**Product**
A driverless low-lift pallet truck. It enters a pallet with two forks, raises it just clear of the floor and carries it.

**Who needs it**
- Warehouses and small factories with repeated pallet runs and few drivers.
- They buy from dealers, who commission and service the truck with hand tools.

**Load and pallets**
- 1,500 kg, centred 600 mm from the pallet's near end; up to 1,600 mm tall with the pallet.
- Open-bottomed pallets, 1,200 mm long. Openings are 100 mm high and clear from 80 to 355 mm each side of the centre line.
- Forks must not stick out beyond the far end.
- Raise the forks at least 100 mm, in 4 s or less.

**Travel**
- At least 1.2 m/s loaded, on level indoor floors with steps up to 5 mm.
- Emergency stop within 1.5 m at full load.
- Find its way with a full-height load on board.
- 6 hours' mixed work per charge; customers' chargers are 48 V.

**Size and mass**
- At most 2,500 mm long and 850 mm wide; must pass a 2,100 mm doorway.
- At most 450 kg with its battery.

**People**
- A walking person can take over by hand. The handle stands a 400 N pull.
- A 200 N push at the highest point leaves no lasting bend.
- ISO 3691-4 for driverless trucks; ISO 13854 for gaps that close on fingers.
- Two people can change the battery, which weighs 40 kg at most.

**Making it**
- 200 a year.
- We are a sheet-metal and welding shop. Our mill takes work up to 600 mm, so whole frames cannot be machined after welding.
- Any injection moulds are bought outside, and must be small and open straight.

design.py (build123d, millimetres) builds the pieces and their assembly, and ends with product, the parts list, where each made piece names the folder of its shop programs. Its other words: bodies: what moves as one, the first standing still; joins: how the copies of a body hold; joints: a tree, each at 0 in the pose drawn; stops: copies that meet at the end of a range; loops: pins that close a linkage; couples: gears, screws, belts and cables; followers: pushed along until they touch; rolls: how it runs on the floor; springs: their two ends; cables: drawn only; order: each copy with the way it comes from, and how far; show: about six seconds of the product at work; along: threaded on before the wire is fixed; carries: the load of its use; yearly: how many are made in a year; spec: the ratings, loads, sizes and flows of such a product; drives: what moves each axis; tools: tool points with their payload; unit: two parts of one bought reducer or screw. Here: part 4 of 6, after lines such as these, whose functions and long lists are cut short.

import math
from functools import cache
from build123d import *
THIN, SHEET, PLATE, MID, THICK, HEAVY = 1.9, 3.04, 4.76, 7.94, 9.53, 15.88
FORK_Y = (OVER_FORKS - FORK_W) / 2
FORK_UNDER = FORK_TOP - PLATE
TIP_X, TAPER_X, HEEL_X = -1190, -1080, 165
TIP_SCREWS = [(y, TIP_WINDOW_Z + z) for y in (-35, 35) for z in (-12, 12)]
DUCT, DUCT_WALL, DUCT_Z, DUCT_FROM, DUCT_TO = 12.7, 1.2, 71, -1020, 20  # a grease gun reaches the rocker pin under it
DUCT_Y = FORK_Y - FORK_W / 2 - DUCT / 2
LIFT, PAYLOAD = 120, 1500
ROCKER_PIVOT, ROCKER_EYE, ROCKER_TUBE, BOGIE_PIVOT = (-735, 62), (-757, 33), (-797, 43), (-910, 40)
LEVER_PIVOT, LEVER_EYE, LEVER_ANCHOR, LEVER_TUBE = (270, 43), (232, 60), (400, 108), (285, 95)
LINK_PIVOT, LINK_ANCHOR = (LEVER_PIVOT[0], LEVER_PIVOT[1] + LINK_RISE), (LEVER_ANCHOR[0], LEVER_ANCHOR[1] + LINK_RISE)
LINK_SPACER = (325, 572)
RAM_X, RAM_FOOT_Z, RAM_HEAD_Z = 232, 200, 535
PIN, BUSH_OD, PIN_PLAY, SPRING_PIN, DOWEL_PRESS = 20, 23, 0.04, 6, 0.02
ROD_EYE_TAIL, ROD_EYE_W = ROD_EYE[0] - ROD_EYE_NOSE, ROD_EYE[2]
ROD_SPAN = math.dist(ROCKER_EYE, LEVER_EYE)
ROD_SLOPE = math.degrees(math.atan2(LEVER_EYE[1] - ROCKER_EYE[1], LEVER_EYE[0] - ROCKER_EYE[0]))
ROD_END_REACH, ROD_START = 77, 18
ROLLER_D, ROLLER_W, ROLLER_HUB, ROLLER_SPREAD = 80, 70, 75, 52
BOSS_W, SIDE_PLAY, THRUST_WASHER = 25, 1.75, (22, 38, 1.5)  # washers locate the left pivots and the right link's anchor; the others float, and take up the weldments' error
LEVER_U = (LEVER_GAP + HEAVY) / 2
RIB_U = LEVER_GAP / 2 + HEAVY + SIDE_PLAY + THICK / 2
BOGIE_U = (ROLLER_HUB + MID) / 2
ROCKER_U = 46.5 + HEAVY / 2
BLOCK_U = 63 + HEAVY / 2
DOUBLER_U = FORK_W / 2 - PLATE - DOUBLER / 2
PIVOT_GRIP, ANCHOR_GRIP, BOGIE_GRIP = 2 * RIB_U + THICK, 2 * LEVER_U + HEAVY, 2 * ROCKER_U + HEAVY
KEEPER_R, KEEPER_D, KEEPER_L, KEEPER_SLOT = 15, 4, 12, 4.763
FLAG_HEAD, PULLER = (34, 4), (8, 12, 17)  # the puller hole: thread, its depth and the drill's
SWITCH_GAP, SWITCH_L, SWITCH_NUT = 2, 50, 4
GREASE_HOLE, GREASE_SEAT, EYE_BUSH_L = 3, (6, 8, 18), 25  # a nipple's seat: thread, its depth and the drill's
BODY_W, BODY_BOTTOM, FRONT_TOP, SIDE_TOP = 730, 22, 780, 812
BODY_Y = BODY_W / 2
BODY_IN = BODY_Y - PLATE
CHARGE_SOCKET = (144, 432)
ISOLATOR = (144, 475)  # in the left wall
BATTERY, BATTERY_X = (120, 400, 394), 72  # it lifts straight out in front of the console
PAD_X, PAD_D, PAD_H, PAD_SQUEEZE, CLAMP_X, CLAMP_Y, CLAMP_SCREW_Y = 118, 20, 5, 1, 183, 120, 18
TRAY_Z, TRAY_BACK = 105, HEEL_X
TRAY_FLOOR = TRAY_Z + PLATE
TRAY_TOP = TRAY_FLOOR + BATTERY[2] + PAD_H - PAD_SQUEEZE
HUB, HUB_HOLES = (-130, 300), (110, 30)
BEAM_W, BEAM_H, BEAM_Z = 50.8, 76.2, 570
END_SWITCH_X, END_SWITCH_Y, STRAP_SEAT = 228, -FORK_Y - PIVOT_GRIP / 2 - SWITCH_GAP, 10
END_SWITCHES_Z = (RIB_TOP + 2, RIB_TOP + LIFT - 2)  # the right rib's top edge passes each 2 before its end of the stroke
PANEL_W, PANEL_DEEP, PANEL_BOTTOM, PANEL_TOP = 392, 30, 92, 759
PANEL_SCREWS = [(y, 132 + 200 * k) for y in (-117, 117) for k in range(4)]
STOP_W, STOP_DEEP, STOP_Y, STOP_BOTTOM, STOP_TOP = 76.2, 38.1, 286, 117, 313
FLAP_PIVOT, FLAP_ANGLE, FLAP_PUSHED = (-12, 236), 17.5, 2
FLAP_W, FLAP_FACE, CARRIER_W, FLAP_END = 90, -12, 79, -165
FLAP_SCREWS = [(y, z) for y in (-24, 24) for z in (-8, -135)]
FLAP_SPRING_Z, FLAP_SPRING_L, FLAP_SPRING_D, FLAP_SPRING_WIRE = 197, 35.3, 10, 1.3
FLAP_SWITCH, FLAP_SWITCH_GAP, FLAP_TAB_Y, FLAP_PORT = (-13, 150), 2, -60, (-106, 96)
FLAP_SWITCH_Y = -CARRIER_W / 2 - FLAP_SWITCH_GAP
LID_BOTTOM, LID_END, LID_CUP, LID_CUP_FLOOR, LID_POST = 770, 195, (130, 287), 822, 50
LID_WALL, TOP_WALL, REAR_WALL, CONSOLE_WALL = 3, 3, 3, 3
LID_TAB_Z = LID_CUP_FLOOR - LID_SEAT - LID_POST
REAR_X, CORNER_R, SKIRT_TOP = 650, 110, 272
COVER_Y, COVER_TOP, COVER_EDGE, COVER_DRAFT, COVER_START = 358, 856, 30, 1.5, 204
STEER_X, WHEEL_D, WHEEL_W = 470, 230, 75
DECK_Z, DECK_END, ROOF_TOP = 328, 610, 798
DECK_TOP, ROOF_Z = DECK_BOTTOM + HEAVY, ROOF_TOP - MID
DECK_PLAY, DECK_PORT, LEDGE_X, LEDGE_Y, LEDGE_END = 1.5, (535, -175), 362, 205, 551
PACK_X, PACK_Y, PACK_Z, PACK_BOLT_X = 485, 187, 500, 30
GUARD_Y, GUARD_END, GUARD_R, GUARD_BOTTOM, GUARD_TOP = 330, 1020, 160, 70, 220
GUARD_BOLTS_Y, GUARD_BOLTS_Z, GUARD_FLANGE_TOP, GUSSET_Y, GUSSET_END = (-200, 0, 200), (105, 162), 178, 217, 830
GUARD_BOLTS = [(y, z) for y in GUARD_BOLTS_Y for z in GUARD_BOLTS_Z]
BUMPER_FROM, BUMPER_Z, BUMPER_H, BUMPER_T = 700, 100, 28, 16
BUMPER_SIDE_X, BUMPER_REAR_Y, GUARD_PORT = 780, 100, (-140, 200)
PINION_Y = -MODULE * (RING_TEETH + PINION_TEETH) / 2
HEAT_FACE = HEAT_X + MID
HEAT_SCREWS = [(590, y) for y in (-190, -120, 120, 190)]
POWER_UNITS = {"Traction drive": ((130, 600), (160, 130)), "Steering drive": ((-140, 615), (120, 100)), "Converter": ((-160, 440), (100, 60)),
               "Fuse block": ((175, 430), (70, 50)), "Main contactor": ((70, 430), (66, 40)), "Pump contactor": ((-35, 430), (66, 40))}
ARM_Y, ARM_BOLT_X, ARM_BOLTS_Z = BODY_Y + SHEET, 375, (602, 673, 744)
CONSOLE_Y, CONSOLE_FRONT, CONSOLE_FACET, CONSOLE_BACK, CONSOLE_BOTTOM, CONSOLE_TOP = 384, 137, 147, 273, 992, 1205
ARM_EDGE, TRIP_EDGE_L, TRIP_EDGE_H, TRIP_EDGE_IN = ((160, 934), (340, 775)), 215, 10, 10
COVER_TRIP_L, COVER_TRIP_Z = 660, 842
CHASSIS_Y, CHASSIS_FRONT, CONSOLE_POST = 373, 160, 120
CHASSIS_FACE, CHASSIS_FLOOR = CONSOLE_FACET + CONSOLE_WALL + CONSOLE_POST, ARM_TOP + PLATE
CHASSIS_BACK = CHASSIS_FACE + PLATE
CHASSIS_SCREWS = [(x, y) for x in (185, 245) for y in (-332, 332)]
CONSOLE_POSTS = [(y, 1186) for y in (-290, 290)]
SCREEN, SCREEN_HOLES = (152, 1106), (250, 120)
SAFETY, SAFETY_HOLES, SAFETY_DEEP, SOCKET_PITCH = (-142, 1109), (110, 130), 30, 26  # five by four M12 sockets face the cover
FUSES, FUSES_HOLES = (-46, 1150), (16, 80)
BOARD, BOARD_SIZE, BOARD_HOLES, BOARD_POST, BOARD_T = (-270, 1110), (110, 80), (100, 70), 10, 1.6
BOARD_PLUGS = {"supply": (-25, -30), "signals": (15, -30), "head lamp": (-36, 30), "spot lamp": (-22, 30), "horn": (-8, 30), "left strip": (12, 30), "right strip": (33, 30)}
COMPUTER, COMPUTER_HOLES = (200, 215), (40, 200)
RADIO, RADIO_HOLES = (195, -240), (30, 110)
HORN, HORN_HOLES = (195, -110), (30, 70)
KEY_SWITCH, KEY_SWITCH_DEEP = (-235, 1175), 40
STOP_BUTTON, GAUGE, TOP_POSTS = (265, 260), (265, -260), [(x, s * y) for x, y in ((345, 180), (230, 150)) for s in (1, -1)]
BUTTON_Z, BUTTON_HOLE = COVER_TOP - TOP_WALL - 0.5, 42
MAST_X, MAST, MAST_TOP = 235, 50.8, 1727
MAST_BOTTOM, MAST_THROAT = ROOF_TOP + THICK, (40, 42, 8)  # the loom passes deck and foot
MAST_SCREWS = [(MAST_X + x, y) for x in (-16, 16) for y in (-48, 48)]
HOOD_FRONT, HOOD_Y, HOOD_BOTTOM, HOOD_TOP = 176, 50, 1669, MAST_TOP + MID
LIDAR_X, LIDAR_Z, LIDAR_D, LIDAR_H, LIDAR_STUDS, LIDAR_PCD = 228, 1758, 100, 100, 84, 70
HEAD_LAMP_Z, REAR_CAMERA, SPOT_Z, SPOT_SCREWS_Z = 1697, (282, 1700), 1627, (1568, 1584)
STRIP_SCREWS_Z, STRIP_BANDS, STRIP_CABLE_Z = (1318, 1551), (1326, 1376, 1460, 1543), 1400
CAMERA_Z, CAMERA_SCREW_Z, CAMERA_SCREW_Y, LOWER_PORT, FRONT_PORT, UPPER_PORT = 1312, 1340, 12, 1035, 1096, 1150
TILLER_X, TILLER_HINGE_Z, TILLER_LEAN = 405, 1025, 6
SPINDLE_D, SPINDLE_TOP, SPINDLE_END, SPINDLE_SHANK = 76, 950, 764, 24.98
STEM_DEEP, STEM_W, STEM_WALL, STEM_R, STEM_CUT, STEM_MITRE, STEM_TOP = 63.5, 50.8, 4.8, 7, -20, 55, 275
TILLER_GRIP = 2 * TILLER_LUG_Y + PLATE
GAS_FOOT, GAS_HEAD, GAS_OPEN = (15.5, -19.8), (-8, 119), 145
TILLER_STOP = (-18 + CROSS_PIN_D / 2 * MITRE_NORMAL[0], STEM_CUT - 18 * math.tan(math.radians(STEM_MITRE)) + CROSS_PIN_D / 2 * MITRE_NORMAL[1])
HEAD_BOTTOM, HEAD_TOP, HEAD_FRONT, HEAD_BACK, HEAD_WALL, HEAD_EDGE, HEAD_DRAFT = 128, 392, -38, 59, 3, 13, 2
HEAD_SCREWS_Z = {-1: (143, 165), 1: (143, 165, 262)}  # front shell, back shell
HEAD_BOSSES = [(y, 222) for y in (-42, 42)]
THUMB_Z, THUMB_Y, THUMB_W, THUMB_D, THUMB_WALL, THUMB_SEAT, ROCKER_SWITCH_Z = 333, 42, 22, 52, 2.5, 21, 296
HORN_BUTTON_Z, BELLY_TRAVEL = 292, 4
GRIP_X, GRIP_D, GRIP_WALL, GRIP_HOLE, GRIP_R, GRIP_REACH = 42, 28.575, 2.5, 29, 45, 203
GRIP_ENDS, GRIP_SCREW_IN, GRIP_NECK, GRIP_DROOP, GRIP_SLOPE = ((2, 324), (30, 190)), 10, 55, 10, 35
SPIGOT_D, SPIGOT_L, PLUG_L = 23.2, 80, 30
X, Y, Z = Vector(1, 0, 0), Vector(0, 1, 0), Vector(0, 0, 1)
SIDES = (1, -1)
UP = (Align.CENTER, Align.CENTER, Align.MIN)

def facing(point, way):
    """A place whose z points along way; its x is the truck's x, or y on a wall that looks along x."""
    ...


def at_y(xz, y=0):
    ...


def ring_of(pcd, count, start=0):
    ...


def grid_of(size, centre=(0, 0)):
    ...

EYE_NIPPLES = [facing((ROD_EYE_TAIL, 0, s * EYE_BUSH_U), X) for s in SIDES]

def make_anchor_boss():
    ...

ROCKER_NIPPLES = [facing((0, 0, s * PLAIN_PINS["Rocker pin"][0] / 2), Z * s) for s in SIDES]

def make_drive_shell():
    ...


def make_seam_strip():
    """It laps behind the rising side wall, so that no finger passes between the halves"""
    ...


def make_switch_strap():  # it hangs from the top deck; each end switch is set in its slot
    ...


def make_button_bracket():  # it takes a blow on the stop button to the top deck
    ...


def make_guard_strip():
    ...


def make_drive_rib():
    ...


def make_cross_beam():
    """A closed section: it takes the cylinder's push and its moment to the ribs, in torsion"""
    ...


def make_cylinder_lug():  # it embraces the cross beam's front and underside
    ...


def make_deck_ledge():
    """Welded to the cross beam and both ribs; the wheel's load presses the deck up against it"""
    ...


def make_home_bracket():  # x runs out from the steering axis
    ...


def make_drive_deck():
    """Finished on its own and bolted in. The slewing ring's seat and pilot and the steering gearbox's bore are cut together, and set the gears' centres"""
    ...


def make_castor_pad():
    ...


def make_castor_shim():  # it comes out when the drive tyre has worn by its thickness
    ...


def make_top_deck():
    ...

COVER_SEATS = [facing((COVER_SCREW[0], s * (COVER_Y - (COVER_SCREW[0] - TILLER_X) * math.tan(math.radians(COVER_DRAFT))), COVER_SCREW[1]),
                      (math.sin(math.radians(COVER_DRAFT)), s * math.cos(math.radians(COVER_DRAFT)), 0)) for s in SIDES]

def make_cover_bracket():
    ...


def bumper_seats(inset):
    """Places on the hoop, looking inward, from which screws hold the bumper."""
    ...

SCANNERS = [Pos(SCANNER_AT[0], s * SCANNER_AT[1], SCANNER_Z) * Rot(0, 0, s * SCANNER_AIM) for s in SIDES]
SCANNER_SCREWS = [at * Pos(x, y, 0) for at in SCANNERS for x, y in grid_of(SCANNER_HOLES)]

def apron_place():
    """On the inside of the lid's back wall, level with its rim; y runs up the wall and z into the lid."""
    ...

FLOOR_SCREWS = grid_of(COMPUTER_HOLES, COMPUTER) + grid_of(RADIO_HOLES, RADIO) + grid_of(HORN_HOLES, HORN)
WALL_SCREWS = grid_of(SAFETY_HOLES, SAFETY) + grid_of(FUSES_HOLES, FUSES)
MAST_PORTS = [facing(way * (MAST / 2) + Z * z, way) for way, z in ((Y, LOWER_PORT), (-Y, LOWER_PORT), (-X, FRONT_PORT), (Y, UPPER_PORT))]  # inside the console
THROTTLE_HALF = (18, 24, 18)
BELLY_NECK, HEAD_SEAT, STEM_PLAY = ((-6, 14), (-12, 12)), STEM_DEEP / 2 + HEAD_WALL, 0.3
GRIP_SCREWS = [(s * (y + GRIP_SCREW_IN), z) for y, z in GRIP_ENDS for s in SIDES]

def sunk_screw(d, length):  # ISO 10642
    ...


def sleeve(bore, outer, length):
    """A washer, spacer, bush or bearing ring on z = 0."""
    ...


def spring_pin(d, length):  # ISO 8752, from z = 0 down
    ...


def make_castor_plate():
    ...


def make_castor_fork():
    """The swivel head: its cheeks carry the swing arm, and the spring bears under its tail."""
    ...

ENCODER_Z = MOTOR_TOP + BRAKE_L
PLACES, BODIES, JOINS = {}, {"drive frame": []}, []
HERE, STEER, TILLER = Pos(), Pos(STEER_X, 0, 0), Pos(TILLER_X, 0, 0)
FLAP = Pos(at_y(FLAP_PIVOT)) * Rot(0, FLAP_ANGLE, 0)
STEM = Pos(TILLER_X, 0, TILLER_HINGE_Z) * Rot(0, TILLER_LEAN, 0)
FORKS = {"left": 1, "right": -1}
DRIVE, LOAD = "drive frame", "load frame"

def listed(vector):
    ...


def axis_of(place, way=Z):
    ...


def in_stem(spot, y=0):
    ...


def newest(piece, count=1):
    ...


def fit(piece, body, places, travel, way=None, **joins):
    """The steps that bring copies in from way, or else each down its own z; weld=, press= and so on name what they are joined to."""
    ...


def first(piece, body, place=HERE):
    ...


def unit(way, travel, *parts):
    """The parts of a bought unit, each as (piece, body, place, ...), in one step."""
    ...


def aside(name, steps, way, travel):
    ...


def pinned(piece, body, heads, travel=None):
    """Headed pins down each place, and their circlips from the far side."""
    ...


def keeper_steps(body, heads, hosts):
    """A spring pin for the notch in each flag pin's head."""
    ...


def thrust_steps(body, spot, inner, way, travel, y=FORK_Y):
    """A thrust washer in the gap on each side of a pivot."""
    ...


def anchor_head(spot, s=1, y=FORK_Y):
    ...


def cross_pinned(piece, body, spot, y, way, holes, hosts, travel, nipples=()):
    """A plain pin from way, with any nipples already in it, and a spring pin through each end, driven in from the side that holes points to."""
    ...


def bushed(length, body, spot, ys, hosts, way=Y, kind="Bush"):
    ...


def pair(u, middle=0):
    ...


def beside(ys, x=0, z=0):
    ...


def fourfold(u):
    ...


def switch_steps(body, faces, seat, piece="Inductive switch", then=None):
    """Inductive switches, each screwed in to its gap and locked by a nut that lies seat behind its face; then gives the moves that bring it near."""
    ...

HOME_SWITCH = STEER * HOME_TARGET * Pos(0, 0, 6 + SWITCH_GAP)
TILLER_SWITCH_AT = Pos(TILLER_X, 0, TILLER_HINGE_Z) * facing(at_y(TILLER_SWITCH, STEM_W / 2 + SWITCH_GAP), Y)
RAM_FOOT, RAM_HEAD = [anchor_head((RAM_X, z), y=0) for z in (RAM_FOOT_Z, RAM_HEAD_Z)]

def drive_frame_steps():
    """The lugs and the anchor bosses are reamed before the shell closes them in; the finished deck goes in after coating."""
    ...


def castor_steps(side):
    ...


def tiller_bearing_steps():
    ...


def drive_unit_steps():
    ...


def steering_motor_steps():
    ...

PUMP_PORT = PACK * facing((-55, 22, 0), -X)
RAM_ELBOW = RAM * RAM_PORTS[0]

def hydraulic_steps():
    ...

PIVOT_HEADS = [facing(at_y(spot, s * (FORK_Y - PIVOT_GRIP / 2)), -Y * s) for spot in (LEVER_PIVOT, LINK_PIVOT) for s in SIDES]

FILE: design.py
def load_frame_steps():
    """The beam's lugs are reamed before the beam goes in, and each fork's pair of ribs from its own side before the shell closes them in."""
    forks, shell = ["Left fork-1", "Right fork-1"], ["Load shell-1"]
    beam = [first("Lift beam", LOAD, Pos(RAM_X, 0, BEAM_Z + BEAM_H / 2)), *fit("Beam lug", LOAD, beside(pair(LEVER_U), RAM_X, RAM_HEAD_Z), 20, -Z, weld=["Lift beam-1"])]
    steps = [first("Battery tray", LOAD),
             *fit("Load rib", LOAD, beside(fourfold(RIB_U)), 290, X, weld=["Battery tray-1"]),
             *fit("Left fork", LOAD, [Pos(0, FORK_Y, 0)], 170, -X, weld=shell),
             *fit("Right fork", LOAD, [Pos(0, -FORK_Y, 0)], 170, -X, weld=shell),
             *fit("Heel plate", LOAD, [Pos(HEEL_X + THICK / 2, y, 0) * Rot(0, 0, turn) for y in pair(FORK_Y) for turn in (0, 180)], 140, X, weld=forks),
             *fit("Tip deck", LOAD, beside(pair(FORK_Y), z=FORK_UNDER), 20, Z, weld=forks),
             *fit("Tip nose", LOAD, beside(pair(FORK_Y)), 120, -X, weld=["Tip deck-1", "Tip deck-2"]),
             *fit("Pivot doubler", LOAD, beside(fourfold(DOUBLER_U)), 70, -Z, weld=forks),
             *fit("Pivot block", LOAD, beside(fourfold(BLOCK_U)), 70, -Z, weld=forks),
             *fit("Wiring tube", LOAD, beside(pair(DUCT_Y), z=DUCT_Z), 60, -Z, weld=forks),
             *aside("lift beam", beam, Z, 250),
             *fit("Load shell", LOAD, [HERE], 340, -X, weld=["Battery tray-1"]),
             *fit("Lid tab", LOAD, [Rot(0, 0, turn) * Pos(s * LID_CUP[0], LID_CUP[1], LID_TAB_Z) for s, turn in zip(SIDES, (0, 180))], 60, Z, weld=shell),
             *fit("Stop rib", LOAD, beside(pair(STOP_Y), -STOP_DEEP / 2, STOP_BOTTOM), 20, -X, weld=shell),
             *fit("Stop cap", LOAD, beside(pair(STOP_Y), -STOP_DEEP / 2, STOP_TOP), 20, -X, weld=["Stop rib-1", "Stop rib-2"]),
             *fit("Flap lug", LOAD, beside(pair(CARRIER_W / 2 - THIN - 0.6 - PLATE / 2), *FLAP_PIVOT), 20, -X, weld=shell),
             *fit("Switch tab", LOAD, beside([FLAP_TAB_Y], *FLAP_SWITCH), 20, -X, weld=shell)]
    JOINS.extend([[f"Tip nose-{k + 1}", fork, "weld"] for k, fork in enumerate(forks)] + [["Lift beam-1", f"Load rib-{k}", "weld"] for k in (2, 3)])
    JOINS.extend([f"Load rib-{k}", other, "weld"] for k in range(1, 5) for other in (forks[k > 2], "Load shell-1"))
    JOINS.extend([f"Pivot block-{k}", f"Pivot doubler-{k}", "weld"] for k in range(1, 5))
    JOINS.extend([f"Heel plate-{k}", other, "weld"] for k in range(1, 5) for other in (f"Load rib-{k}", "Battery tray-1"))
    return [*steps, *keeper_steps(LOAD, [RAM_HEAD], ["Beam lug-1"]), *keeper_steps(LOAD, PIVOT_HEADS, ["Load rib-2", "Load rib-3"] * 2),
            *bushed(15, LOAD, ROCKER_PIVOT, [y - BLOCK_U for y in pair(FORK_Y)], ["Pivot block-2", "Pivot block-4"], Y, "Greased bush"),
            *bushed(15, LOAD, ROCKER_PIVOT, [y + BLOCK_U for y in pair(FORK_Y)], ["Pivot block-1", "Pivot block-3"], -Y, "Greased bush"),
            *fit("Tube bush", LOAD, [facing((x, y, DUCT_Z), way) for y in pair(DUCT_Y) for x, way in ((DUCT_FROM, -X), (DUCT_TO, X))], 12, press=["Wiring tube-1", "Wiring tube-2"]),
            *fit("Sensor hub", LOAD, [facing((TRAY_BACK, *HUB), X)], 130),
            *fit("Button screw M4x8", LOAD, [facing((TRAY_BACK + 4, y, z), X) for y, z in grid_of(HUB_HOLES, HUB)], 10),
            *fit("Tip sensor", LOAD, beside(pair(FORK_Y), TIP_X + PLATE), [X * 6, Z * -50]),
            *fit("Tip bezel", LOAD, beside(pair(FORK_Y)), 10, -X),
            *fit("Button screw M4x12", LOAD, [facing((TIP_X - THIN, fork + y, z), -X) for fork in pair(FORK_Y) for y, z in TIP_SCREWS], 14)]


def roller_spots(y):
    return [facing((BOGIE_PIVOT[0] + dx, y, BOGIE_PIVOT[1]), Y) for dx in pair(-ROLLER_SPREAD)]


def running_gear_steps(side):
    """Rocker, bogie and pull rod of one fork."""
    s, rocker, bogie, rod = FORKS[side], f"{side} rocker", f"{side} bogie", f"{side} rod"
    y = s * FORK_Y
    along = Pos(at_y(ROCKER_EYE, y)) * Rot(0, 90 - ROD_SLOPE, 0)
    frame = [first("Rocker tube", rocker, Pos(at_y(ROCKER_TUBE, y))), *fit("Rocker arm", rocker, beside(pair(ROCKER_U, y)), 70, Z, weld=newest("Rocker tube"))]
    arms = newest("Rocker arm", 2)
    frame += bushed(15, rocker, BOGIE_PIVOT, pair(ROCKER_U, y), arms)
    wheels = [first("Bogie plate", bogie, Pos(at_y(BOGIE_PIVOT, y + BOGIE_U)))]
    for at, end in zip(roller_spots(y), ("front", "rear")):
        wheels.append(unit(-Y, 20, ("Roller bearings", bogie, at), ("Roller core", f"{side} {end} roller", at), ("Roller tyre", f"{side} {end} roller", at)))
    wheels += fit("Bogie plate", bogie, [Pos(at_y(BOGIE_PIVOT, y - BOGIE_U))], 20, -Y)
    for at in roller_spots(y):
        wheels += cross_pinned("Roller axle", bogie, (at.position.X, at.position.Z), y, Y, Z, newest("Bogie plate", 2), 60)
    bar = [first("Pull rod", rod, along), *fit("Eye nut", rod, [along * Pos(0, 0, ROD_EYE_TAIL)], 40, axis_of(along, -Z)),
           *fit("Rod eye", rod, [along * facing((0, 0, 0), Y) * Rot(0, 0, -90)], 30, axis_of(along, -Z))]
    eye = PLACES["Rod eye"][-1]
    bar += [*fit("Greased bush 25", rod, [eye * facing((0, 0, k * (ROD_EYE_W / 2 - EYE_BUSH_L)), Z * k) for k in SIDES], EYE_BUSH_L + 1, press=newest("Rod eye")),
            *fit("Grease nipple M6", rod, [eye * at for at in EYE_NIPPLES], 8)]
    bar += [*fit("Rod nut", rod, [along * Pos(0, 0, ROD_SPAN - ROD_END_REACH - 10)], 40),
            unit(axis_of(along), 30, ("Rod end", rod, along * Pos(0, 0, ROD_SPAN)), ("Rod end ball", "lever", along * Pos(0, 0, ROD_SPAN)))]
    gear = [*frame, *aside(bogie, wheels, -Z, 80), *pinned("Bogie pin", bogie, [facing(at_y(BOGIE_PIVOT, y + s * BOGIE_GRIP / 2), Y * s)]),
            *aside(rod, bar, -Z, 50), *fit("Eye pin", rocker, [facing(at_y(ROCKER_EYE, y), Y)], 130)]
    plates = [f"Lever plate-{k + (s < 0)}" for k in (1, 3)]
    return [*aside(f"{side} running gear", gear, -Z, 90),
            *cross_pinned("Rocker pin", rocker, ROCKER_PIVOT, y, Y * s, Z, arms[::s], 45, ROCKER_NIPPLES),
            *cross_pinned("Rod pin", "lever", LEVER_EYE, y, -Y * s, -Z, plates, 50)]


def linkage_steps():
    """Lever and links are welded, reamed and coated before their bushes go in."""
    lever, plates = [first("Torsion tube", "lever", Pos(at_y(LEVER_TUBE)))], sorted(fourfold(LEVER_U), key=abs)
    for y in plates:
        lever += fit("Lever plate", "lever", [Pos(0, y, 0)], 70, Y * math.copysign(1, y), weld=["Torsion tube-1"])
    for y, plate in zip(plates, newest("Lever plate", 4)):
        lever += bushed(15, "lever", LEVER_PIVOT, [y], [plate], Y * math.copysign(1, y * (abs(y) - FORK_Y)), "Greased bush")
    lever += keeper_steps("lever", [anchor_head(LEVER_ANCHOR, s) for s in SIDES], ["Lever plate-3", "Lever plate-4"])
    steps = aside("lever", lever, X, 130)
    for side, s in FORKS.items():
        body, link = f"{side} link", []
        link.append(first("Link spacer", body, Pos(at_y(LINK_SPACER, s * FORK_Y))))
        for way in (Y, -Y):
            link += fit("Link plate", body, [Pos(0, s * FORK_Y + way.Y * LEVER_U, 0)], 20, way, weld=newest("Link spacer"))
        for way, plate in zip((Y, -Y), newest("Link plate", 2)):
            link += bushed(15, body, LINK_PIVOT, [s * FORK_Y + way.Y * LEVER_U], [plate], way)
        link += keeper_steps(body, [anchor_head(LINK_ANCHOR, s)], newest("Link plate", 2)[::s][:1])
        steps += aside(body, link, X, 110)
    return [*steps, *thrust_steps(LOAD, LEVER_PIVOT, ANCHOR_GRIP / 2, -Z, 45), *thrust_steps(LOAD, LINK_PIVOT, ANCHOR_GRIP / 2, X, 85), *pinned("Pivot pin", LOAD, PIVOT_HEADS),
            *fit("Grease nipple M8", LOAD, [at * Pos(0, 0, FLAG_HEAD[1]) for at in PIVOT_HEADS[:2]], 8)]


def front_steps():
    on_wall = lambda x: [facing((x, y, z), -X) for y, z in PANEL_SCREWS]
    flap = [first("Flap carrier", "flap", FLAP), *fit("Flap plate", "flap", [FLAP], 10, axis_of(FLAP, -X)),
            *fit("Button screw M4x12", "flap", [FLAP * facing((FLAP_FACE - SHEET, y, z), -X) for y, z in FLAP_SCREWS], 14),
            *fit("Lock nut M4", "flap", [FLAP * facing((FLAP_FACE + THIN, y, z), X) for y, z in FLAP_SCREWS], 10)]
    seat, socket, isolator = facing((0, 0, FLAP_SPRING_Z), -X), facing(at_y(CHARGE_SOCKET, -BODY_Y), -Y), facing(at_y(ISOLATOR, BODY_Y), Y)
    return [*fit("Grommet 12", LOAD, [facing((0, *FLAP_PORT), -X)], 10),
            *switch_steps(LOAD, [facing(at_y(FLAP_SWITCH, FLAP_SWITCH_Y), -Y)], FLAP_SWITCH_Y - FLAP_TAB_Y + PLATE / 2),
            *fit("Cap screw M4x6", LOAD, [seat], 8), *fit("Flap spring", LOAD, [seat], 10),
            *aside("flap", flap, -X, 60), *pinned("Flap pin", "flap", [facing(at_y(FLAP_PIVOT, -CARRIER_W / 2), -Y)]),
            *fit("Button screw M5x12", LOAD, [facing((PLATE, y, z), X) for y, z in PANEL_SCREWS], 14),
            *fit("Standoff M5x30", LOAD, on_wall(0), 10), *fit("Front panel", LOAD, [HERE], 90, -X),
            *fit("Button screw M5x10", LOAD, on_wall(-PANEL_DEEP - THIN), 12),
            *fit("Charge socket", LOAD, [socket], 45), *fit("Isolator", LOAD, [isolator], 45), *fit("Socket nut", LOAD, [at * facing((0, 0, -PLATE), -Z) for at in (socket, isolator)], 40)]


def battery_steps():
    steps = fit("Battery", LOAD, [Pos(BATTERY_X, 0, TRAY_FLOOR)], 720)
    for side, s in FORKS.items():
        at = Pos(0, s * CLAMP_Y, TRAY_TOP)
        steps += aside(f"{side} clamp", [first("Battery clamp", LOAD, at), *fit("Battery pad", LOAD, [at * Pos(PAD_X, 0, 0)], 10, -Z, glue=newest("Battery clamp"))], Z, 320)
        steps += fit("Cap screw M5x10", LOAD, [at * Pos(CLAMP_X, y, PLATE) for y in pair(CLAMP_SCREW_Y)], 12)
    return steps


def cover_trip_place():
    """Across the top cover's front, which the lid swings toward as the forks come down"""
    lean = math.radians(3)
    face = Vector(COVER_START + (COVER_TRIP_Z - SIDE_TOP + 2) * math.tan(lean), -COVER_TRIP_L / 2, COVER_TRIP_Z)
    return Location(Plane(origin=face, x_dir=Y, z_dir=(-math.cos(lean), 0, math.sin(lean))))


def lid_steps():
    on_lid = lambda z: beside(pair(LID_CUP[1]), LID_CUP[0], z)
    lid = [first("Battery lid", LOAD), *fit("Lid apron", LOAD, [apron_place()], 40, axis_of(apron_place(), -Y), glue=["Battery lid-1"])]  # solvent cement
    return [*fit("Cover trip edge", DRIVE, [cover_trip_place()], 15, glue=["Top cover-1"]),
            *fit("Standoff M5x50", LOAD, on_lid(LID_TAB_Z), 10), *aside("lid", lid, Z, [Z * 122, X * -220]),
            *fit("Button screw M5x10", LOAD, on_lid(LID_CUP_FLOOR), 25)]


def guard_steps():
    guard = [first("Guard floor", DRIVE), *fit("Guard hoop", DRIVE, [HERE], 160, Z, weld=["Guard floor-1"]),
             *fit("Guard gusset", DRIVE, beside(pair(GUSSET_Y)), 150, Z, weld=["Guard floor-1"]),
             *fit("Bumper", DRIVE, [HERE], 330, X), *fit("Cap screw M5x12", DRIVE, bumper_seats(PLATE), 14)]
    return [*fit("Grommet 30", DRIVE, [facing((REAR_X, *GUARD_PORT), X)], 10), *aside("guard", guard, X, 60),
            *fit("Cap screw M8x20", DRIVE, [facing((REAR_X + PLATE, y, z), X) for y, z in GUARD_BOLTS], 22),
            *fit("Safety scanner", DRIVE, SCANNERS, 150), *fit("Button screw M5x8", DRIVE, [at * Pos(0, 0, 4) for at in SCANNER_SCREWS], 10)]


def power_steps():
    steps = [*fit("Heat plate", DRIVE, [HERE], 120, X), *fit("Cap screw M6x20", DRIVE, [Pos(x, y, DECK_TOP + MID) for x, y in HEAT_SCREWS], 22)]
    for name, (centre, holes) in POWER_UNITS.items():
        steps += fit(name, DRIVE, [facing((HEAT_FACE, *centre), X)], 100)
        steps += fit("Cap screw M5x12", DRIVE, [facing((HEAT_FACE + 4, y, z), X) for y, z in grid_of(holes, centre)], 14)
    return steps


def stop_button_steps():
    at = Pos(*STOP_BUTTON, BUTTON_Z)
    return [unit(Z, 20, ("Stop button body", DRIVE, at), ("Stop button head", "stop button", at)),
            *fit("Panel nut", DRIVE, [at * facing((0, 0, -SHEET), -Z)], 15), *fit("Stop contacts", DRIVE, [at], [Z * -75, X * -120], snap=["Stop button body-1"])]


def cover_steps():
    gauge = Pos(*GAUGE, COVER_TOP)
    cover = [first("Top cover", DRIVE), *fit("Battery gauge", DRIVE, [gauge], 40), *fit("Gauge nut", DRIVE, [gauge * facing((0, 0, -TOP_WALL), -Z)], 40)]
    return [*fit("Standoff M5x55", DRIVE, [Pos(x, y, ROOF_TOP) for x, y in TOP_POSTS], 10), *aside("top cover", cover, Z, [Z * 60, X * -250, Z * 200]),
            *fit("Button screw M5x10", DRIVE, [Pos(x, y, COVER_TOP) for x, y in TOP_POSTS], 12), *arm_steps(),
            *fit("Rear cover", DRIVE, [HERE], 260, X), *fit("Button screw M5x10", DRIVE, COVER_SEATS, 12)]


def mast_steps():
    front, rear, lidar = Pos(MAST_X - MAST / 2, 0, 0), Pos(MAST_X + MAST / 2, 0, 0), Pos(LIDAR_X, 0, LIDAR_Z)
    studs = lambda z, way=Z: [facing((LIDAR_X + x, y, z), way) for x, y in grid_of((LIDAR_STUDS,) * 2)]
    lamp = facing((HOOD_FRONT, 0, HEAD_LAMP_Z), -X)
    head = [first("Lidar plate", DRIVE, lidar),
            unit(Z, 10, ("Lidar body", DRIVE, lidar), ("Lidar window", DRIVE, lidar * Pos(0, 0, 24))),
            *fit("Cap screw M4x12", DRIVE, [lidar * facing((x, y, -PLATE), -Z) for x, y in ring_of(LIDAR_PCD, 3)], 14)]
    steps = [first("Mast", DRIVE, Pos(MAST_X, 0, 0)),
             *fit("Mast foot", DRIVE, [Pos(MAST_X, 0, ROOF_TOP)], 20, -Z, weld=["Mast-1"]),
             *fit("Mast cap", DRIVE, [Pos(LIDAR_X, 0, MAST_TOP)], 20, weld=["Mast-1"]),
             *fit("Hood front", DRIVE, [HERE], 10, -X, weld=["Mast cap-1"]),
             *[step for s in SIDES for step in fit("Hood cheek", DRIVE, beside([s * (HOOD_Y - THIN / 2)]), 10, Y * s, weld=["Mast cap-1"])],
             *fit("Grommet 35", DRIVE, [Pos(MAST_X, 0, 0) * at for at in MAST_PORTS], 8),
             *fit("Grommet 10", DRIVE, [facing((MAST_X + s * MAST / 2, 0, HEAD_LAMP_Z), X * s) for s in SIDES], 8),
             *fit("Head lamp", DRIVE, [lamp], 25), *fit("Panel nut", DRIVE, [lamp * facing((0, 0, -THIN), -Z)], [X * 22, Z * -50]),
             *fit("Rear camera", DRIVE, [Pos(at_y(REAR_CAMERA))], 40, X),
             *fit("Button screw M4x8", DRIVE, [facing(at_y(REAR_CAMERA, s * HOOD_Y), Y * s) for s in SIDES], 10),
             *fit("Spot lamp", DRIVE, [rear], 60, X),
             *fit("Button screw M4x8", DRIVE, [rear * facing((4, 0, z), X) for z in SPOT_SCREWS_Z], 10),
             unit(-X, 20, ("Pallet camera", DRIVE, front), ("Pallet camera head", DRIVE, front)),
             *fit("Button screw M4x8", DRIVE, [front * facing((-4, y, CAMERA_SCREW_Z), -X) for y in pair(CAMERA_SCREW_Y)], 10)]
    for s in SIDES:
        at = Pos(MAST_X, s * MAST / 2, 0) * Rot(0, 0, 90 - 90 * s)
        steps += [unit(Y * s, 20, *[(f"Signal strip {part}", DRIVE, at) for part in ("base", "white", "red", "amber")]),
                  *fit("Button screw M4x8", DRIVE, [at * facing((0, 3, z), Y) for z in STRIP_SCREWS_Z], 10)]
        JOINS.extend([*newest(f"Signal strip {lens}"), *newest("Signal strip base"), "glue"] for lens in ("white", "red", "amber"))
    JOINS.extend([cheek, "Hood front-1", "weld"] for cheek in newest("Hood cheek", 2))
    steps += [*fit("Levelling stud", DRIVE, studs(MAST_TOP + 40), 10), *fit("Nut M5", DRIVE, studs(HOOD_TOP), 35),
              *fit("Nut M5", DRIVE, studs(LIDAR_Z - PLATE - 4.7), 25), *aside("lidar", head, Z, 25), *fit("Nut M5", DRIVE, studs(LIDAR_Z), 12)]
    return [*aside("mast", steps, Z, 70), *fit("Cap screw M8x20", DRIVE, [Pos(x, y, MAST_BOTTOM) for x, y in MAST_SCREWS], [Z * 80, X * -300])]


def trip_edge_place(s):
    """On an arm's sloping edge, which the side wall rises past"""
    start, end = [at_y(spot, s * (ARM_Y + MID / 2)) for spot in ARM_EDGE]
    along = (end - start).normalized()
    return Location(Plane(origin=start + along * TRIP_EDGE_IN, x_dir=along, z_dir=Y.cross(along)))


def arm_steps():
    steps = []
    for side, s in FORKS.items():
        bolts = lambda y, way: [facing((ARM_BOLT_X, s * y, z), way * s) for z in ARM_BOLTS_Z]
        steps += [*fit("Arm shim", DRIVE, [Pos(0, s * (BODY_Y + SHEET / 2), 0)], 20, Y * s), *fit(f"{side.title()} arm", DRIVE, [HERE], 70, Y * s),
                  *fit("Button screw M10x30", DRIVE, bolts(ARM_Y + MID, Y), 32), *fit("Lock nut M10", DRIVE, bolts(BODY_IN, -Y), 16),
                  *fit("Trip edge", DRIVE, [trip_edge_place(s)], 15, glue=[f"{side.title()} arm-1"])]
    return steps


def console_steps():
    inside = lambda spots, out=0: [facing((CHASSIS_FACE - out, y, z), -X) for y, z in spots]
    behind = lambda spots: [facing((CHASSIS_BACK, y, z), X) for y, z in spots]
    steps = [first("Console chassis", DRIVE),
             *fit("Key switch", DRIVE, behind([KEY_SWITCH]), 45), *fit("Panel nut", DRIVE, inside([KEY_SWITCH]), 40),
             *fit("Touch screen", DRIVE, [facing((CHASSIS_BACK, *SCREEN), X)], 35),
             *fit("Button screw M4x10", DRIVE, [facing((CHASSIS_BACK + 5, y, z), X) for y, z in grid_of(SCREEN_HOLES, SCREEN)], 12),
             *fit("Safety controller", DRIVE, inside([SAFETY]), 120), *fit("Fuse holder", DRIVE, inside([FUSES]), 120),
             *fit("Button screw M4x8", DRIVE, inside(WALL_SCREWS, 4), 10),
             *fit("Button screw M3x8", DRIVE, behind(grid_of(BOARD_HOLES, BOARD)), 10),
             *fit("Standoff M3x10", DRIVE, inside(grid_of(BOARD_HOLES, BOARD)), 8), *fit("Lamp board", DRIVE, inside([BOARD], BOARD_POST), 110),
             *fit("Cap screw M3x6", DRIVE, inside(grid_of(BOARD_HOLES, BOARD), BOARD_POST + BOARD_T), 10),
             *[step for name, spot in (("Computer", COMPUTER), ("Radio", RADIO), ("Horn", HORN)) for step in fit(name, DRIVE, [Pos(*spot, CHASSIS_FLOOR)], 90, -X)],
             *fit("Button screw M4x8", DRIVE, [Pos(x, y, CHASSIS_FLOOR + 4) for x, y in FLOOR_SCREWS], 10)]
    return [*aside("console", steps, Z, [Z * 70, X * 150]),
            *fit("Cap screw M6x12", DRIVE, [Pos(x, y, CHASSIS_FLOOR) for x, y in CHASSIS_SCREWS], 14),
            *fit("Button screw M5x12", DRIVE, behind(CONSOLE_POSTS), 14), *fit("Standoff M5x120", DRIVE, inside(CONSOLE_POSTS), 10),
            *fit("Console cover", DRIVE, [HERE], 150, -X),
            *fit("Button screw M5x10", DRIVE, [facing((CONSOLE_FACET, y, z), -X) for y, z in CONSOLE_POSTS], 12)]


GAS_WAY = (in_stem(GAS_FOOT) - in_stem(GAS_HEAD)).normalized()


def back_shell_steps():
    def grip(s):
        at, (y, z) = STEM * Pos(GRIP_X, 0, 0) * Rot(0, 0, 90 - 90 * s), GRIP_ENDS[1]
        steps = [first("Grip", "tiller", at), *fit("Grip plug", "tiller", [at * facing((0, y + PLUG_L / 2, z), -Y)], PLUG_L + 2)]
        return aside("left grip" if s > 0 else "right grip", steps, Y * s, 100)

    horn = STEM * facing((HEAD_BACK, 0, HORN_BUTTON_Z), X)
    return [first("Head back", "tiller", STEM), *fit("Horn button", "tiller", [horn], 20), *fit("Switch nut", "tiller", [horn * facing((0, 0, -HEAD_WALL), -Z)], 20),
            *grip(1), *fit("Grip spigot", "tiller", [STEM * facing((GRIP_X, 0, GRIP_ENDS[0][1]), -Y)], 90), *grip(-1)]

def tiller_steps():
    body, ahead = "tiller", axis_of(STEM, -X)
    gas = Location(Plane(origin=in_stem(GAS_HEAD), x_dir=GAS_WAY, y_dir=Y))
    seats = lambda s: [STEM * facing((s * HEAD_SEAT, 0, z), X * s) for z in HEAD_SCREWS_Z[s]]
    wheels = [STEM * facing((0, s * THUMB_Y, THUMB_Z), Y * s) * Rot(0, 0, 135 + 45 * s) for s in SIDES]
    steps = [first("Tiller stem", body, STEM), *fit("Grip yoke", body, [STEM], 110, weld=["Tiller stem-1"]),
             *fit("Grommet 8", body, [STEM * facing((GRIP_X - GRIP_D / 2, 0, HORN_BUTTON_Z), X)], 12),
             unit(GAS_WAY, 200, ("Gas spring tube", "gas tube", gas), ("Gas spring rod", "gas rod", gas * Pos(math.dist(GAS_FOOT, GAS_HEAD) - GAS_OPEN, 0, 0))),
             *fit("Gas spring spacer", body, [facing(in_stem(GAS_HEAD, s * 3), Y * s) for s in SIDES], 170, axis_of(STEM)),
             *pinned("Gas spring pin", body, [facing(in_stem(GAS_HEAD, STEM_W / 2), Y)]),
             *aside("front shell", [first("Head front", body, STEM), unit(-ahead, 40, ("Throttle body", body, STEM), ("Throttle shaft", "throttle", STEM))], ahead, 80),
             *fit("Button screw M5x8", body, seats(-1), 20),
             *aside("back shell", back_shell_steps(), -ahead, 70),
             *fit("Button screw M5x35", body, [STEM * facing((GRIP_X + GRIP_D / 2, y, z), X) for y, z in GRIP_SCREWS], 42),
             *fit("Button screw M5x8", body, seats(1), 25),
             *fit("Head screw", body, [STEM * facing((HEAD_WALL, y, z), X) for y, z in HEAD_BOSSES], 70),
             *fit("Lift rocker", body, [STEM], 25, ahead, snap=["Head front-1"]),
             unit(axis_of(STEM), 45, ("Belly switch", body, STEM), ("Belly button", "belly button", STEM)),
             *fit("Thumb wheel", "throttle", wheels, 25), *fit("Cap screw M3x10", "throttle", [at * Pos(0, 0, THUMB_SEAT) for at in wheels], 20)]
    JOINS.append(["Belly switch-1", "Head back-1", "snap"])
    across = lambda point: [facing(point + Y * (TILLER_GRIP / 2), Y)]
    return [*aside("tiller", steps, axis_of(STEM), 100),
            *pinned("Tiller pin", "tiller spindle", across(in_stem((0, 0)))),
            *pinned("Tiller cross pin", "tiller spindle", across(in_stem(GAS_FOOT)) + across(in_stem(TILLER_STOP))),
            *switch_steps("tiller spindle", [TILLER_SWITCH_AT], TILLER_GRIP / 2 + PLATE - STEM_W / 2 - SWITCH_GAP, "Tiller switch")]


def order_of_assembly():
    steps = [*drive_frame_steps(), *castor_steps("left"), *castor_steps("right"), *tiller_bearing_steps(), *drive_unit_steps(), *steering_motor_steps(), *hydraulic_steps(), *stop_button_steps()]
    steps += aside("load half", [*load_frame_steps(), *linkage_steps(), *running_gear_steps("left"), *running_gear_steps("right"), *front_steps()], -X, 450)
    steps += thrust_steps(DRIVE, LEVER_ANCHOR, BOSS_W / 2, -Z, 45)
    for side, s in FORKS.items():
        steps += thrust_steps(DRIVE, LINK_ANCHOR, BOSS_W / 2, X, 260, s * FORK_Y)
        steps += pinned("Anchor pin", "lever", [anchor_head(LEVER_ANCHOR, s)]) + pinned("Anchor pin", f"{side} link", [anchor_head(LINK_ANCHOR, s)])
    return [*steps, *pinned("Anchor pin", LOAD, [RAM_HEAD], [Y * 70, X * -130, Z * 300]),
            *power_steps(), *guard_steps(), *battery_steps(), *cover_steps(), *mast_steps(), *lid_steps(), *console_steps(), *tiller_steps()]


ORDER = order_of_assembly()


# ---------------------------------------------------------------- cables and their sockets

def cable(d, *stretches, colour="black", bend=3.3):
    """Each stretch is a body and the corners of the run that is tied to it; between two stretches the cable hangs free."""
    # Its ties and clips are left off, and its plugs are wired on after it is threaded
    through = []
    for body, *corners in stretches:
        corners = [Vector(c) for c in corners]
        ways = [(b - a).normalized() for a, b in zip(corners, corners[1:])]
        through.append([body, listed(corners[0]), listed(ways[0])])
        for corner, a, b in zip(corners[1:], ways, ways[1:]):
            reach = bend * d * math.tan(math.radians(a.get_angle(b)) / 2)
            through += [[body, listed(corner - a * reach), listed(a)], [body, listed(corner + b * reach), listed(b)]]
        through.append([body, listed(corners[-1]), listed(ways[-1])])
    return {"d": d, "finish": f"{colour} rubber", "through": through}


def port(name, side, x=585, y=0):
    """A spot on the top (1) or bottom (-1) of a unit on the heat plate."""
    (middle, z), (_, high) = POWER_UNITS[name]
    return x, middle + y, z + side * (high / 2 + 5)


def arch(start, z, end):
    return [start, (*start[:2], z), (*end[:2], z), end]


def up_the_mast(x, y, z):
    """From under the top deck up a lane of the mast, which is measured from its middle."""
    # Under the deck the leads are tied into one loom, and their crossings are drawn on one level
    return [(MAST_X + x, y, UNDER_DECK), (MAST_X + x, y, z)]


def safety_socket(column, row, x=None):
    """Counted from the mast and from below; x gives a spot in front of it."""
    return x or CHASSIS_FACE - SAFETY_DEEP, SAFETY[0] + (2 - column) * SOCKET_PITCH, SAFETY[1] + (row - 1.5) * SOCKET_PITCH


def to_safety(column, row):
    """Up the mast, out of its front port, and round to a socket of the safety controller; the leads nest without crossing."""
    y, step, x = (column - 1.5) * LANE, (row - 1) * LANE, 186 - column * LANE
    return [*up_the_mast(step, y, FRONT_PORT + step), (x, y, FRONT_PORT + step), safety_socket(column, row, x), safety_socket(column, row)]


def to_computer(x, z, column, row):
    """Out of a left port of the mast, to one of the six sockets on the computer's end."""
    socket_x, socket_z = COMPUTER[0] + 15 - 30 * column, LOWER_PORT + 30 * row
    return [(x, 46, z), (socket_x, COMPUTER_Y - 40, socket_z), (socket_x, COMPUTER_Y, socket_z)]


def from_guard(k):
    """One of three lanes through the guard's grommet and the deck's port, and up behind the steering motor."""
    (y, z), x, up = GUARD_PORT, DECK_PORT[0], DECK_PORT[1] + 7 * k
    return [(700, y + 7 * k, z), (590, y + 7 * k, z), (x, up, 230), (x, up, 400), (x, up - 40, 650), (x, up - 40, 745 + 7 * k), (330, -80 + 10 * k, UNDER_DECK)]


def scanner_lead(at, *way):
    return cable(6, [DRIVE, *[(at * Pos(-50 - out, 0, 19)).position for out in (0, 45)], *way])


def plug(name):
    u, v = BOARD_PLUGS[name]
    return CHASSIS_FACE - BOARD_POST - BOARD_T, BOARD[0] + u, BOARD[1] - v


def to_lamp_board(name, x, y, z):
    """Down the mast, out of its lower right port and under the safety controller."""
    end, lane = plug(name), 233 if x > MAST_X else 228
    return [(x, y, z), (x, -70, z), (lane, -185, z), (lane, end[1], z), (lane, *end[1:]), end]


def round_the_axis(d, radius, lead_in, lead_out, colour="black"):
    """Nine slack quarter turns about the steering axis, which open or close by one quarter as the unit steers."""
    top, drop = lead_in[-1][2], (lead_in[-1][2] - lead_out[0][2]) / 9
    spot = lambda k: Vector(STEER_X, 0, top - drop * k) + X.rotate(Axis.Z, -90 * k) * radius
    way = lambda k: (Y.rotate(Axis.Z, -90 * k) * (-radius * math.pi / 2) - Z * drop).normalized()
    lead = cable(d, [DRIVE, *lead_in, (STEER_X + radius, 40, top), spot(0)], colour=colour)
    lead["through"] += [[DRIVE if k < 5 else "drive unit", listed(spot(k)), listed(way(k))] for k in (1, 2, 3, 4, 6, 7, 8)] + cable(d, ["drive unit", spot(9), *lead_out])["through"]
    return lead


def risen(start, z):
    return [start, (*start[:2], z)]


def trip_edge_lead(s, column):
    at = trip_edge_place(s) * Pos(0, 0, TRIP_EDGE_H / 2)
    front, corner, low = safety_socket(column, 3, CHASSIS_FRONT - 8), (at * Pos(-16, 0, 0)).position, CHASSIS_FLOOR + 11
    return cable(4, [DRIVE, at.position, corner, (front[0], corner.Y, low), (*front[:2], low), front, safety_socket(column, 3)])


def tip_cable(s, y):
    return cable(4, [LOAD, (TIP_X + PLATE + 36, s * 230, 56), (-1100, s * 230, 56), (-1060, s * 175, 56), (-1044, s * DUCT_Y, 56), (DUCT_FROM - 14, s * DUCT_Y, DUCT_Z), (60, s * DUCT_Y, DUCT_Z),
                     (110, y, 76), (HUB_X, y, 76), (HUB_X, y, HUB_BOTTOM)])


UNDER_DECK, LANE, COMPUTER_Y, COMPUTER_TOP = 778, 7, COMPUTER[1] - 90, CHASSIS_FLOOR + 110
ENCODER_TOP, COVER_TRIP_LEAD = ENCODER_Z + 28, (cover_trip_place() * Pos(COVER_TRIP_L / 2 + 40, MID / 2, 4)).position
THROTTLE_FOOT = THUMB_Z - THROTTLE_HALF[2]
HUB_X, HUB_BOTTOM, HUB_TOP = TRAY_BACK + 15, HUB[1] - 25, HUB[1] + 25
BATTERY_SOCKET_Y, BATTERY_SOCKET_Z = BATTERY[1] / 2 + 22, TRAY_FLOOR + 365
POWER_CABLES = [
    cable(9, [LOAD, (BATTERY_X - 14, BATTERY_SOCKET_Y, BATTERY_SOCKET_Z), (BATTERY_X - 14, 338, BATTERY_SOCKET_Z), (ISOLATOR[0] - 21, 338, BATTERY_SOCKET_Z)], colour="red"),
    *[cable(9, [LOAD, *start, (200, y, BATTERY_SOCKET_Z), (200, y, 290)],
            [DRIVE, (345, y, 290 + LIFT / 2), (345, y, z), (585, y - 12, z), (585, 202, z)], colour=colour)
      for start, y, z, colour in (([(ISOLATOR[0] + 21, 338, BATTERY_SOCKET_Z)], 338, 422, "red"), ([(BATTERY_X + 14, y, BATTERY_SOCKET_Z) for y in (BATTERY_SOCKET_Y, 312)], 312, 438, "black"))],
    cable(10, [LOAD, (CHARGE_SOCKET[0], 40 - BODY_Y, CHARGE_SOCKET[1]), (CHARGE_SOCKET[0], -305, CHARGE_SOCKET[1]), (BATTERY_X, -242, BATTERY_SOCKET_Z), (BATTERY_X, -BATTERY_SOCKET_Y, BATTERY_SOCKET_Z)]),
    *[cable(9, [DRIVE, (588, 148, z), (588, 95, z)], colour="red") for z in (422, 438)],
    cable(11, [DRIVE, port("Fuse block", 1, y=-10), port("Traction drive", -1, y=35)], colour="orange"),
    cable(8, [DRIVE, *arch(port("Fuse block", -1, 595, 14), 370, port("Steering drive", -1, 595, 44))], colour="orange"),
    cable(8, [DRIVE, *arch(port("Fuse block", -1, 584), 372, port("Pump contactor", -1, 584))], colour="red"),
    cable(6, [DRIVE, *arch(port("Fuse block", -1, 575, -15), 378, port("Converter", -1, 575))]),
    cable(8, [DRIVE, *arch(port("Pump contactor", 1, 578), 735, (PACK_X + 22, PACK_Y, PACK_Z + 202))], colour="red"),
    cable(8, [DRIVE, port("Fuse block", 1, 578, 15), (578, 190, 478), (578, 226, 515), *arch((578, 226, 540), 752, (PACK_X - 22, PACK_Y, PACK_Z + 202))[1:]]),
    round_the_axis(11, 50, risen(port("Traction drive", 1, 575, -30), 722), [(395, -50, 650), (395, -10, 570), (395, -10, 510)], "orange"),
    cable(8, [DRIVE, *arch(port("Steering drive", 1, 575, -25), 715, (STEER_X + 7, PINION_Y - 48, DECK_TOP + 195))], colour="orange"),
]
SIGNAL_CABLES = [
    round_the_axis(5, 36, risen(port("Traction drive", 1, 598, -42), 746), [(430, -36, 640), (430, -36, ENCODER_Z)]),
    round_the_axis(5, 26, risen(port("Traction drive", 1, 585, -60), 752), [(450, -16, 645), (450, -16, ENCODER_TOP)]),
    round_the_axis(4, 17, [*to_safety(3, 0)[::-1], (300, 40, UNDER_DECK), (400, 75, 758)], [(457, -6, 645), (457, -6, ENCODER_TOP)]),
    cable(6, [DRIVE, *arch(port("Steering drive", 1, 575, -45), 736, (STEER_X - 7, PINION_Y - 48, DECK_TOP + 195))]),
    cable(4, [DRIVE, (HOME_SWITCH * Pos(0, 0, SWITCH_L)).position, *risen(tuple((HOME_SWITCH * Pos(0, 0, SWITCH_L + 20)).position), 700), *arch((380, -120, 700), 700, port("Steering drive", 1, 575, 20))[1:]]),
    *[cable(4, [DRIVE, (END_SWITCH_X + 5, y, z), (270, y, z), (330, y + 8, high), (470, -320, high), *risen(port("Steering drive", 1, 595, u), high - 62)[::-1]])
      for y in [END_SWITCH_Y - SWITCH_L + 3] for z, high, u in zip(END_SWITCHES_Z, (766, 774), (-35, -12))],
    cable(4, [DRIVE, (TILLER_X + 31, 0, ROOF_Z - 10), (460, 0, ROOF_Z - 10), (595, -100, 725), port("Steering drive", 1, 595, 40)]),
    cable(4, [DRIVE, port("Pump contactor", 1, 608, 12), (608, -23, 560), (608, 58, 560)]),
    cable(6, [DRIVE, (598, 58, 640), (598, -88, 640)]),
    # up the mast from below
    cable(7, [DRIVE, port("Converter", 1, 578, -20), (578, -180, 495), (578, -222, 540), (578, -222, 755), (340, -110, UNDER_DECK), (290, -16, UNDER_DECK),
              *up_the_mast(0, -16, LOWER_PORT - 9), *[(MAST_X + 3, FUSES[0], z) for z in (LOWER_PORT + 21, FUSES[1] - 30)]]),
    cable(6, [DRIVE, port("Traction drive", 1, 572, 0), (572, 130, 765), (340, 50, UNDER_DECK), *to_safety(2, 2)]),
    cable(4, [DRIVE, port("Main contactor", 1, 572, -20), (572, 50, 480), (572, 20, 520), (572, 20, 765), (440, 60, 770), (330, 40, UNDER_DECK), *to_safety(3, 2)]),
    cable(4, [DRIVE, (PACK_X - 110, PACK_Y - 25, PACK_Z), (350, PACK_Y - 25, PACK_Z), (350, 110, UNDER_DECK), *to_safety(3, 1)]),  # the lowering valve
    scanner_lead(SCANNERS[0], (780, GUARD_PORT[0] + 7, GUARD_PORT[1]), *from_guard(1)[1:], *to_safety(1, 2)),
    scanner_lead(SCANNERS[1], (780, *GUARD_PORT), *from_guard(0)[1:], *to_safety(1, 1)),
    cable(4, [DRIVE, (BUMPER_FROM + 25, -GUARD_Y, BUMPER_Z), (BUMPER_FROM + 25, -290, BUMPER_Z), (BUMPER_FROM + 25, -245, 194), *from_guard(-1), *to_safety(0, 2)]),
    cable(5, [DRIVE, (*STOP_BUTTON, BUTTON_Z - 47), (*STOP_BUTTON, 782), (265, 90, 782), *to_safety(2, 1)]),
    cable(4, [DRIVE, COVER_TRIP_LEAD, COVER_TRIP_LEAD - Z * (COVER_TRIP_LEAD.Z - UNDER_DECK), *to_safety(1, 0)]),
    cable(4, [DRIVE, (*GAUGE, COVER_TOP - 36), (*GAUGE, 782), (265, -90, 782), *up_the_mast(-5, 16.5, LOWER_PORT), *to_computer(MAST_X - 5, LOWER_PORT, 1, 0)]),
    cable(6, [LOAD, (TRAY_BACK + 28, -95, HUB[1] + 10), (215, -95, HUB[1] + 10), (215, -95, 280)],
          [DRIVE, (268, -95, 280 + LIFT / 2), (268, -95, UNDER_DECK - 2), *up_the_mast(3, 16.2, LOWER_PORT), *to_computer(MAST_X + 3, LOWER_PORT, 0, 0)]),
    cable(5, ["tiller", in_stem((-8, THROTTLE_FOOT), -8), in_stem((-8, 250), -8), in_stem((-21, 195), -14), in_stem((-21, 70), -14)],
          ["tiller spindle", (TILLER_X - 3, -12, 980), (TILLER_X, -2.5, 930), (TILLER_X, -2.5, 880)],
          [DRIVE, (TILLER_X, -2.5, SPINDLE_END), (TILLER_X, -2.5, 740), (345, 18, 740), (300, 14, UNDER_DECK), *to_safety(2, 0)]),
    cable(4, ["tiller spindle", *[(TILLER_SWITCH_AT * Pos(0, 0, SWITCH_L + out)).position for out in (0, 24)], (440, 50, 968), (440, 3, 968), (TILLER_X, 3, 968), (TILLER_X, 3, 880)],
          [DRIVE, (TILLER_X, 3, SPINDLE_END), (TILLER_X, 3, 746), (345, -18, 746), (300, -20, UNDER_DECK), *to_safety(0, 0)]),
    # down the mast from above
    cable(6, [DRIVE, (LIDAR_X, 0, LIDAR_Z), (LIDAR_X, 0, 1715), (LIDAR_X, 10, 1660), (LIDAR_X, 10, UPPER_PORT), *to_computer(LIDAR_X, UPPER_PORT, 1, 2)]),
    cable(5, [DRIVE, (REAR_CAMERA[0] - 12, 0, HEAD_LAMP_Z), (243, 0, HEAD_LAMP_Z), (243, 12, 1600), (243, 12, UPPER_PORT - 3), *to_computer(243, UPPER_PORT - 3, 0, 1)]),
    cable(5, [DRIVE, (MAST_X - MAST / 2, 0, CAMERA_Z), (MAST_X, 0, CAMERA_Z), (MAST_X, 0, UPPER_PORT + 6), *to_computer(MAST_X, UPPER_PORT + 6, 0, 2)]),
    cable(4, [DRIVE, (HOOD_FRONT + 22, 0, HEAD_LAMP_Z), (226, 0, HEAD_LAMP_Z), (222, -14, 1600), (223, -16.5, 1150), *to_lamp_board("head lamp", 223, -16.5, LOWER_PORT - 2)]),
    cable(4, [DRIVE, (MAST_X + MAST / 2, 0, SPOT_Z), (246, 0, SPOT_Z), (251, -14, 1500), (247, -16.5, 1150), *to_lamp_board("spot lamp", 247, -16.5, LOWER_PORT - 2)]),
    *[cable(4, [DRIVE, (MAST_X, s * MAST / 2, STRIP_CABLE_Z), (MAST_X, s * 8, STRIP_CABLE_Z), (MAST_X + 7 * s, -16.5, 1200), *to_lamp_board(f"{side} strip", MAST_X + 7 * s, -16.5, LOWER_PORT + 5)]) for side, s in FORKS.items()],
    # in the console
    cable(5, [DRIVE, (CHASSIS_BACK - 28, 190, 1160), (205, 190, 1160), (205, 190, COMPUTER_TOP)]),
    cable(5, [DRIVE, (180, RADIO[1], CHASSIS_FLOOR + 30), (180, RADIO[1], 1059), *to_computer(180, 1059, 1, 1)]),
    cable(6, [DRIVE, safety_socket(1, 3), safety_socket(1, 3, 175), (184, 150, 1160), (184, 150, COMPUTER_TOP)]),
    cable(7, [DRIVE, (CHASSIS_FACE - 40, FUSES[0], FUSES[1] - 22), (190, FUSES[0], FUSES[1] - 22), safety_socket(0, 3, 190), safety_socket(0, 3)]),
    trip_edge_lead(1, 2), trip_edge_lead(-1, 3),
    cable(4, [DRIVE, (HORN[0] + 27, HORN[1], 1022), (242, HORN[1], 1022), (242, plug("horn")[1], 1022), (242, *plug("horn")[1:]), plug("horn")]),
    cable(4, [DRIVE, (CHASSIS_BACK - KEY_SWITCH_DEEP, *KEY_SWITCH), (190, *KEY_SWITCH), safety_socket(4, 3, 190), safety_socket(4, 3)]),
    *[cable(5, [DRIVE, safety_socket(4, row), safety_socket(4, row, x), (x, *plug(name)[1:]), plug(name)]) for name, row, x in (("supply", 1, 180), ("signals", 2, 190))],
    # on the load half
    tip_cable(1, -120), tip_cable(-1, -150),
    cable(4, [LOAD, at_y(FLAP_SWITCH, FLAP_SWITCH_Y - 50), at_y(FLAP_SWITCH, FLAP_PORT[0]), (FLAP_SWITCH[0], *FLAP_PORT), (HUB_X, *FLAP_PORT), (HUB_X, FLAP_PORT[0], HUB_BOTTOM)]),
    cable(5, [LOAD, (BATTERY_X, -211, BATTERY_SOCKET_Z + 25), (BATTERY_X, -211, 548), (215, -165, 548), (215, -130, 430), (HUB_X, -125, 380), (HUB_X, -125, HUB_TOP)]),
    # in the tiller head
    cable(3, ["tiller", in_stem((HEAD_FRONT + 18, ROCKER_SWITCH_Z), 8), in_stem((-5, ROCKER_SWITCH_Z), 8), in_stem((-5, THROTTLE_FOOT), 8)]),
    cable(3, ["tiller", in_stem((4, HEAD_TOP - 20)), in_stem((4, THUMB_Z + THROTTLE_HALF[2]))]),
    cable(3, ["tiller", in_stem((HEAD_BACK - 16, HORN_BUTTON_Z)), in_stem((5, HORN_BUTTON_Z)), in_stem((5, THROTTLE_FOOT))]),
]
HOSE = cable(13, [DRIVE, (PUMP_PORT * Pos(0, 0, 35)).position, (355, PACK_Y + 22, PACK_Z), (323, 170, PACK_Z)],
             ["cylinder", *[(RAM_ELBOW * Pos(up, 0, 18)).position for up in (100, 41)]], bend=5.8)  # a quarter-inch hose bends to 75
CABLES = [*POWER_CABLES, *SIGNAL_CABLES, HOSE]
LEAD_ENDS = [(facing(point, Vector(way) * s), lead["d"]) for lead in CABLES for (_, point, way), s in zip((lead["through"][0], lead["through"][-1]), SIDES)]
SOCKET_H, SOCKET_WALL = 5, 2


def socketed(case, name, size=0):
    """A bought unit, with a keyed socket wherever a lead is plugged into it; size is the thread of its sockets, if they are all alike."""
    box = case.bounding_box()
    ends = [(PLACES[name][0].inverse() * at, d) for at, d in LEAD_ENDS]
    ends = [(at, max(d, size - 2 * SOCKET_WALL)) for at, d in ends if at.position.length < box.diagonal and case.distance_to(at.position) < 0.1]
    with BuildPart() as part:
        add(case)
        for at, d in ends:
            with Locations(at):
                Cylinder(d / 2 + SOCKET_WALL, SOCKET_H, align=UP)
        for at, d in ends:
            with Locations(at):
                Cylinder(d / 2 + 0.5, SOCKET_H, align=UP, mode=Mode.SUBTRACT)
                Box(d / 2 + SOCKET_WALL, 1.5, SOCKET_H, align=(Align.MIN, Align.CENTER, Align.MIN), mode=Mode.SUBTRACT)
    return part.part


if __name__ == "__main__":
    assembly = Compound(children=[
        *[at * make_drive_deck() for at in PLACES["Drive deck"]],  # Drive deck
        *[at * make_drive_rib() for at in PLACES["Drive rib"]],  # Drive rib
        *[at * make_cross_beam() for at in PLACES["Cross beam"]],  # Cross beam
        *[at * make_deck_ledge() for at in PLACES["Deck ledge"]],  # Deck ledge
        *[at * sunk_screw(8, 25) for at in PLACES["Sunk screw M8x25"]],  # Sunk screw M8x25
        *[at * make_home_bracket() for at in PLACES["Home bracket"]],  # Home bracket
        *[at * make_cylinder_lug() for at in PLACES["Cylinder lug"]],  # Cylinder lug
        *[at * make_anchor_boss() for at in PLACES["Anchor boss"]],  # Anchor boss
        *[at * make_castor_pad() for at in PLACES["Castor pad"]],  # Castor pad
        *[at * make_cover_bracket() for at in PLACES["Cover bracket"]],  # Cover bracket
        *[at * make_top_deck() for at in PLACES["Top deck"]],  # Top deck
        *[at * make_switch_strap() for at in PLACES["Switch strap"]],  # Switch strap
        *[at * make_button_bracket() for at in PLACES["Button bracket"]],  # Button bracket
        *[at * make_drive_shell() for at in PLACES["Drive shell"]],  # Drive shell
        *[at * make_seam_strip() for at in PLACES["Seam strip"]],  # Seam strip
        *[at * make_guard_strip() for at in PLACES["Guard strip"]],  # Guard strip
        *[at * sleeve(PIN, BUSH_OD, 25) for at in PLACES["Bush 25"]],  # Bush 25
        *[at * spring_pin(KEEPER_D, KEEPER_L) for at in PLACES["Keeper pin"]],  # Keeper pin
        *[at * make_castor_shim() for at in PLACES["Castor shim"]],  # Castor shim
        *[at * make_castor_plate() for at in PLACES["Castor plate"]],  # Castor plate
        *[at * make_castor_fork() for at in PLACES["Castor fork"]],  # Castor fork
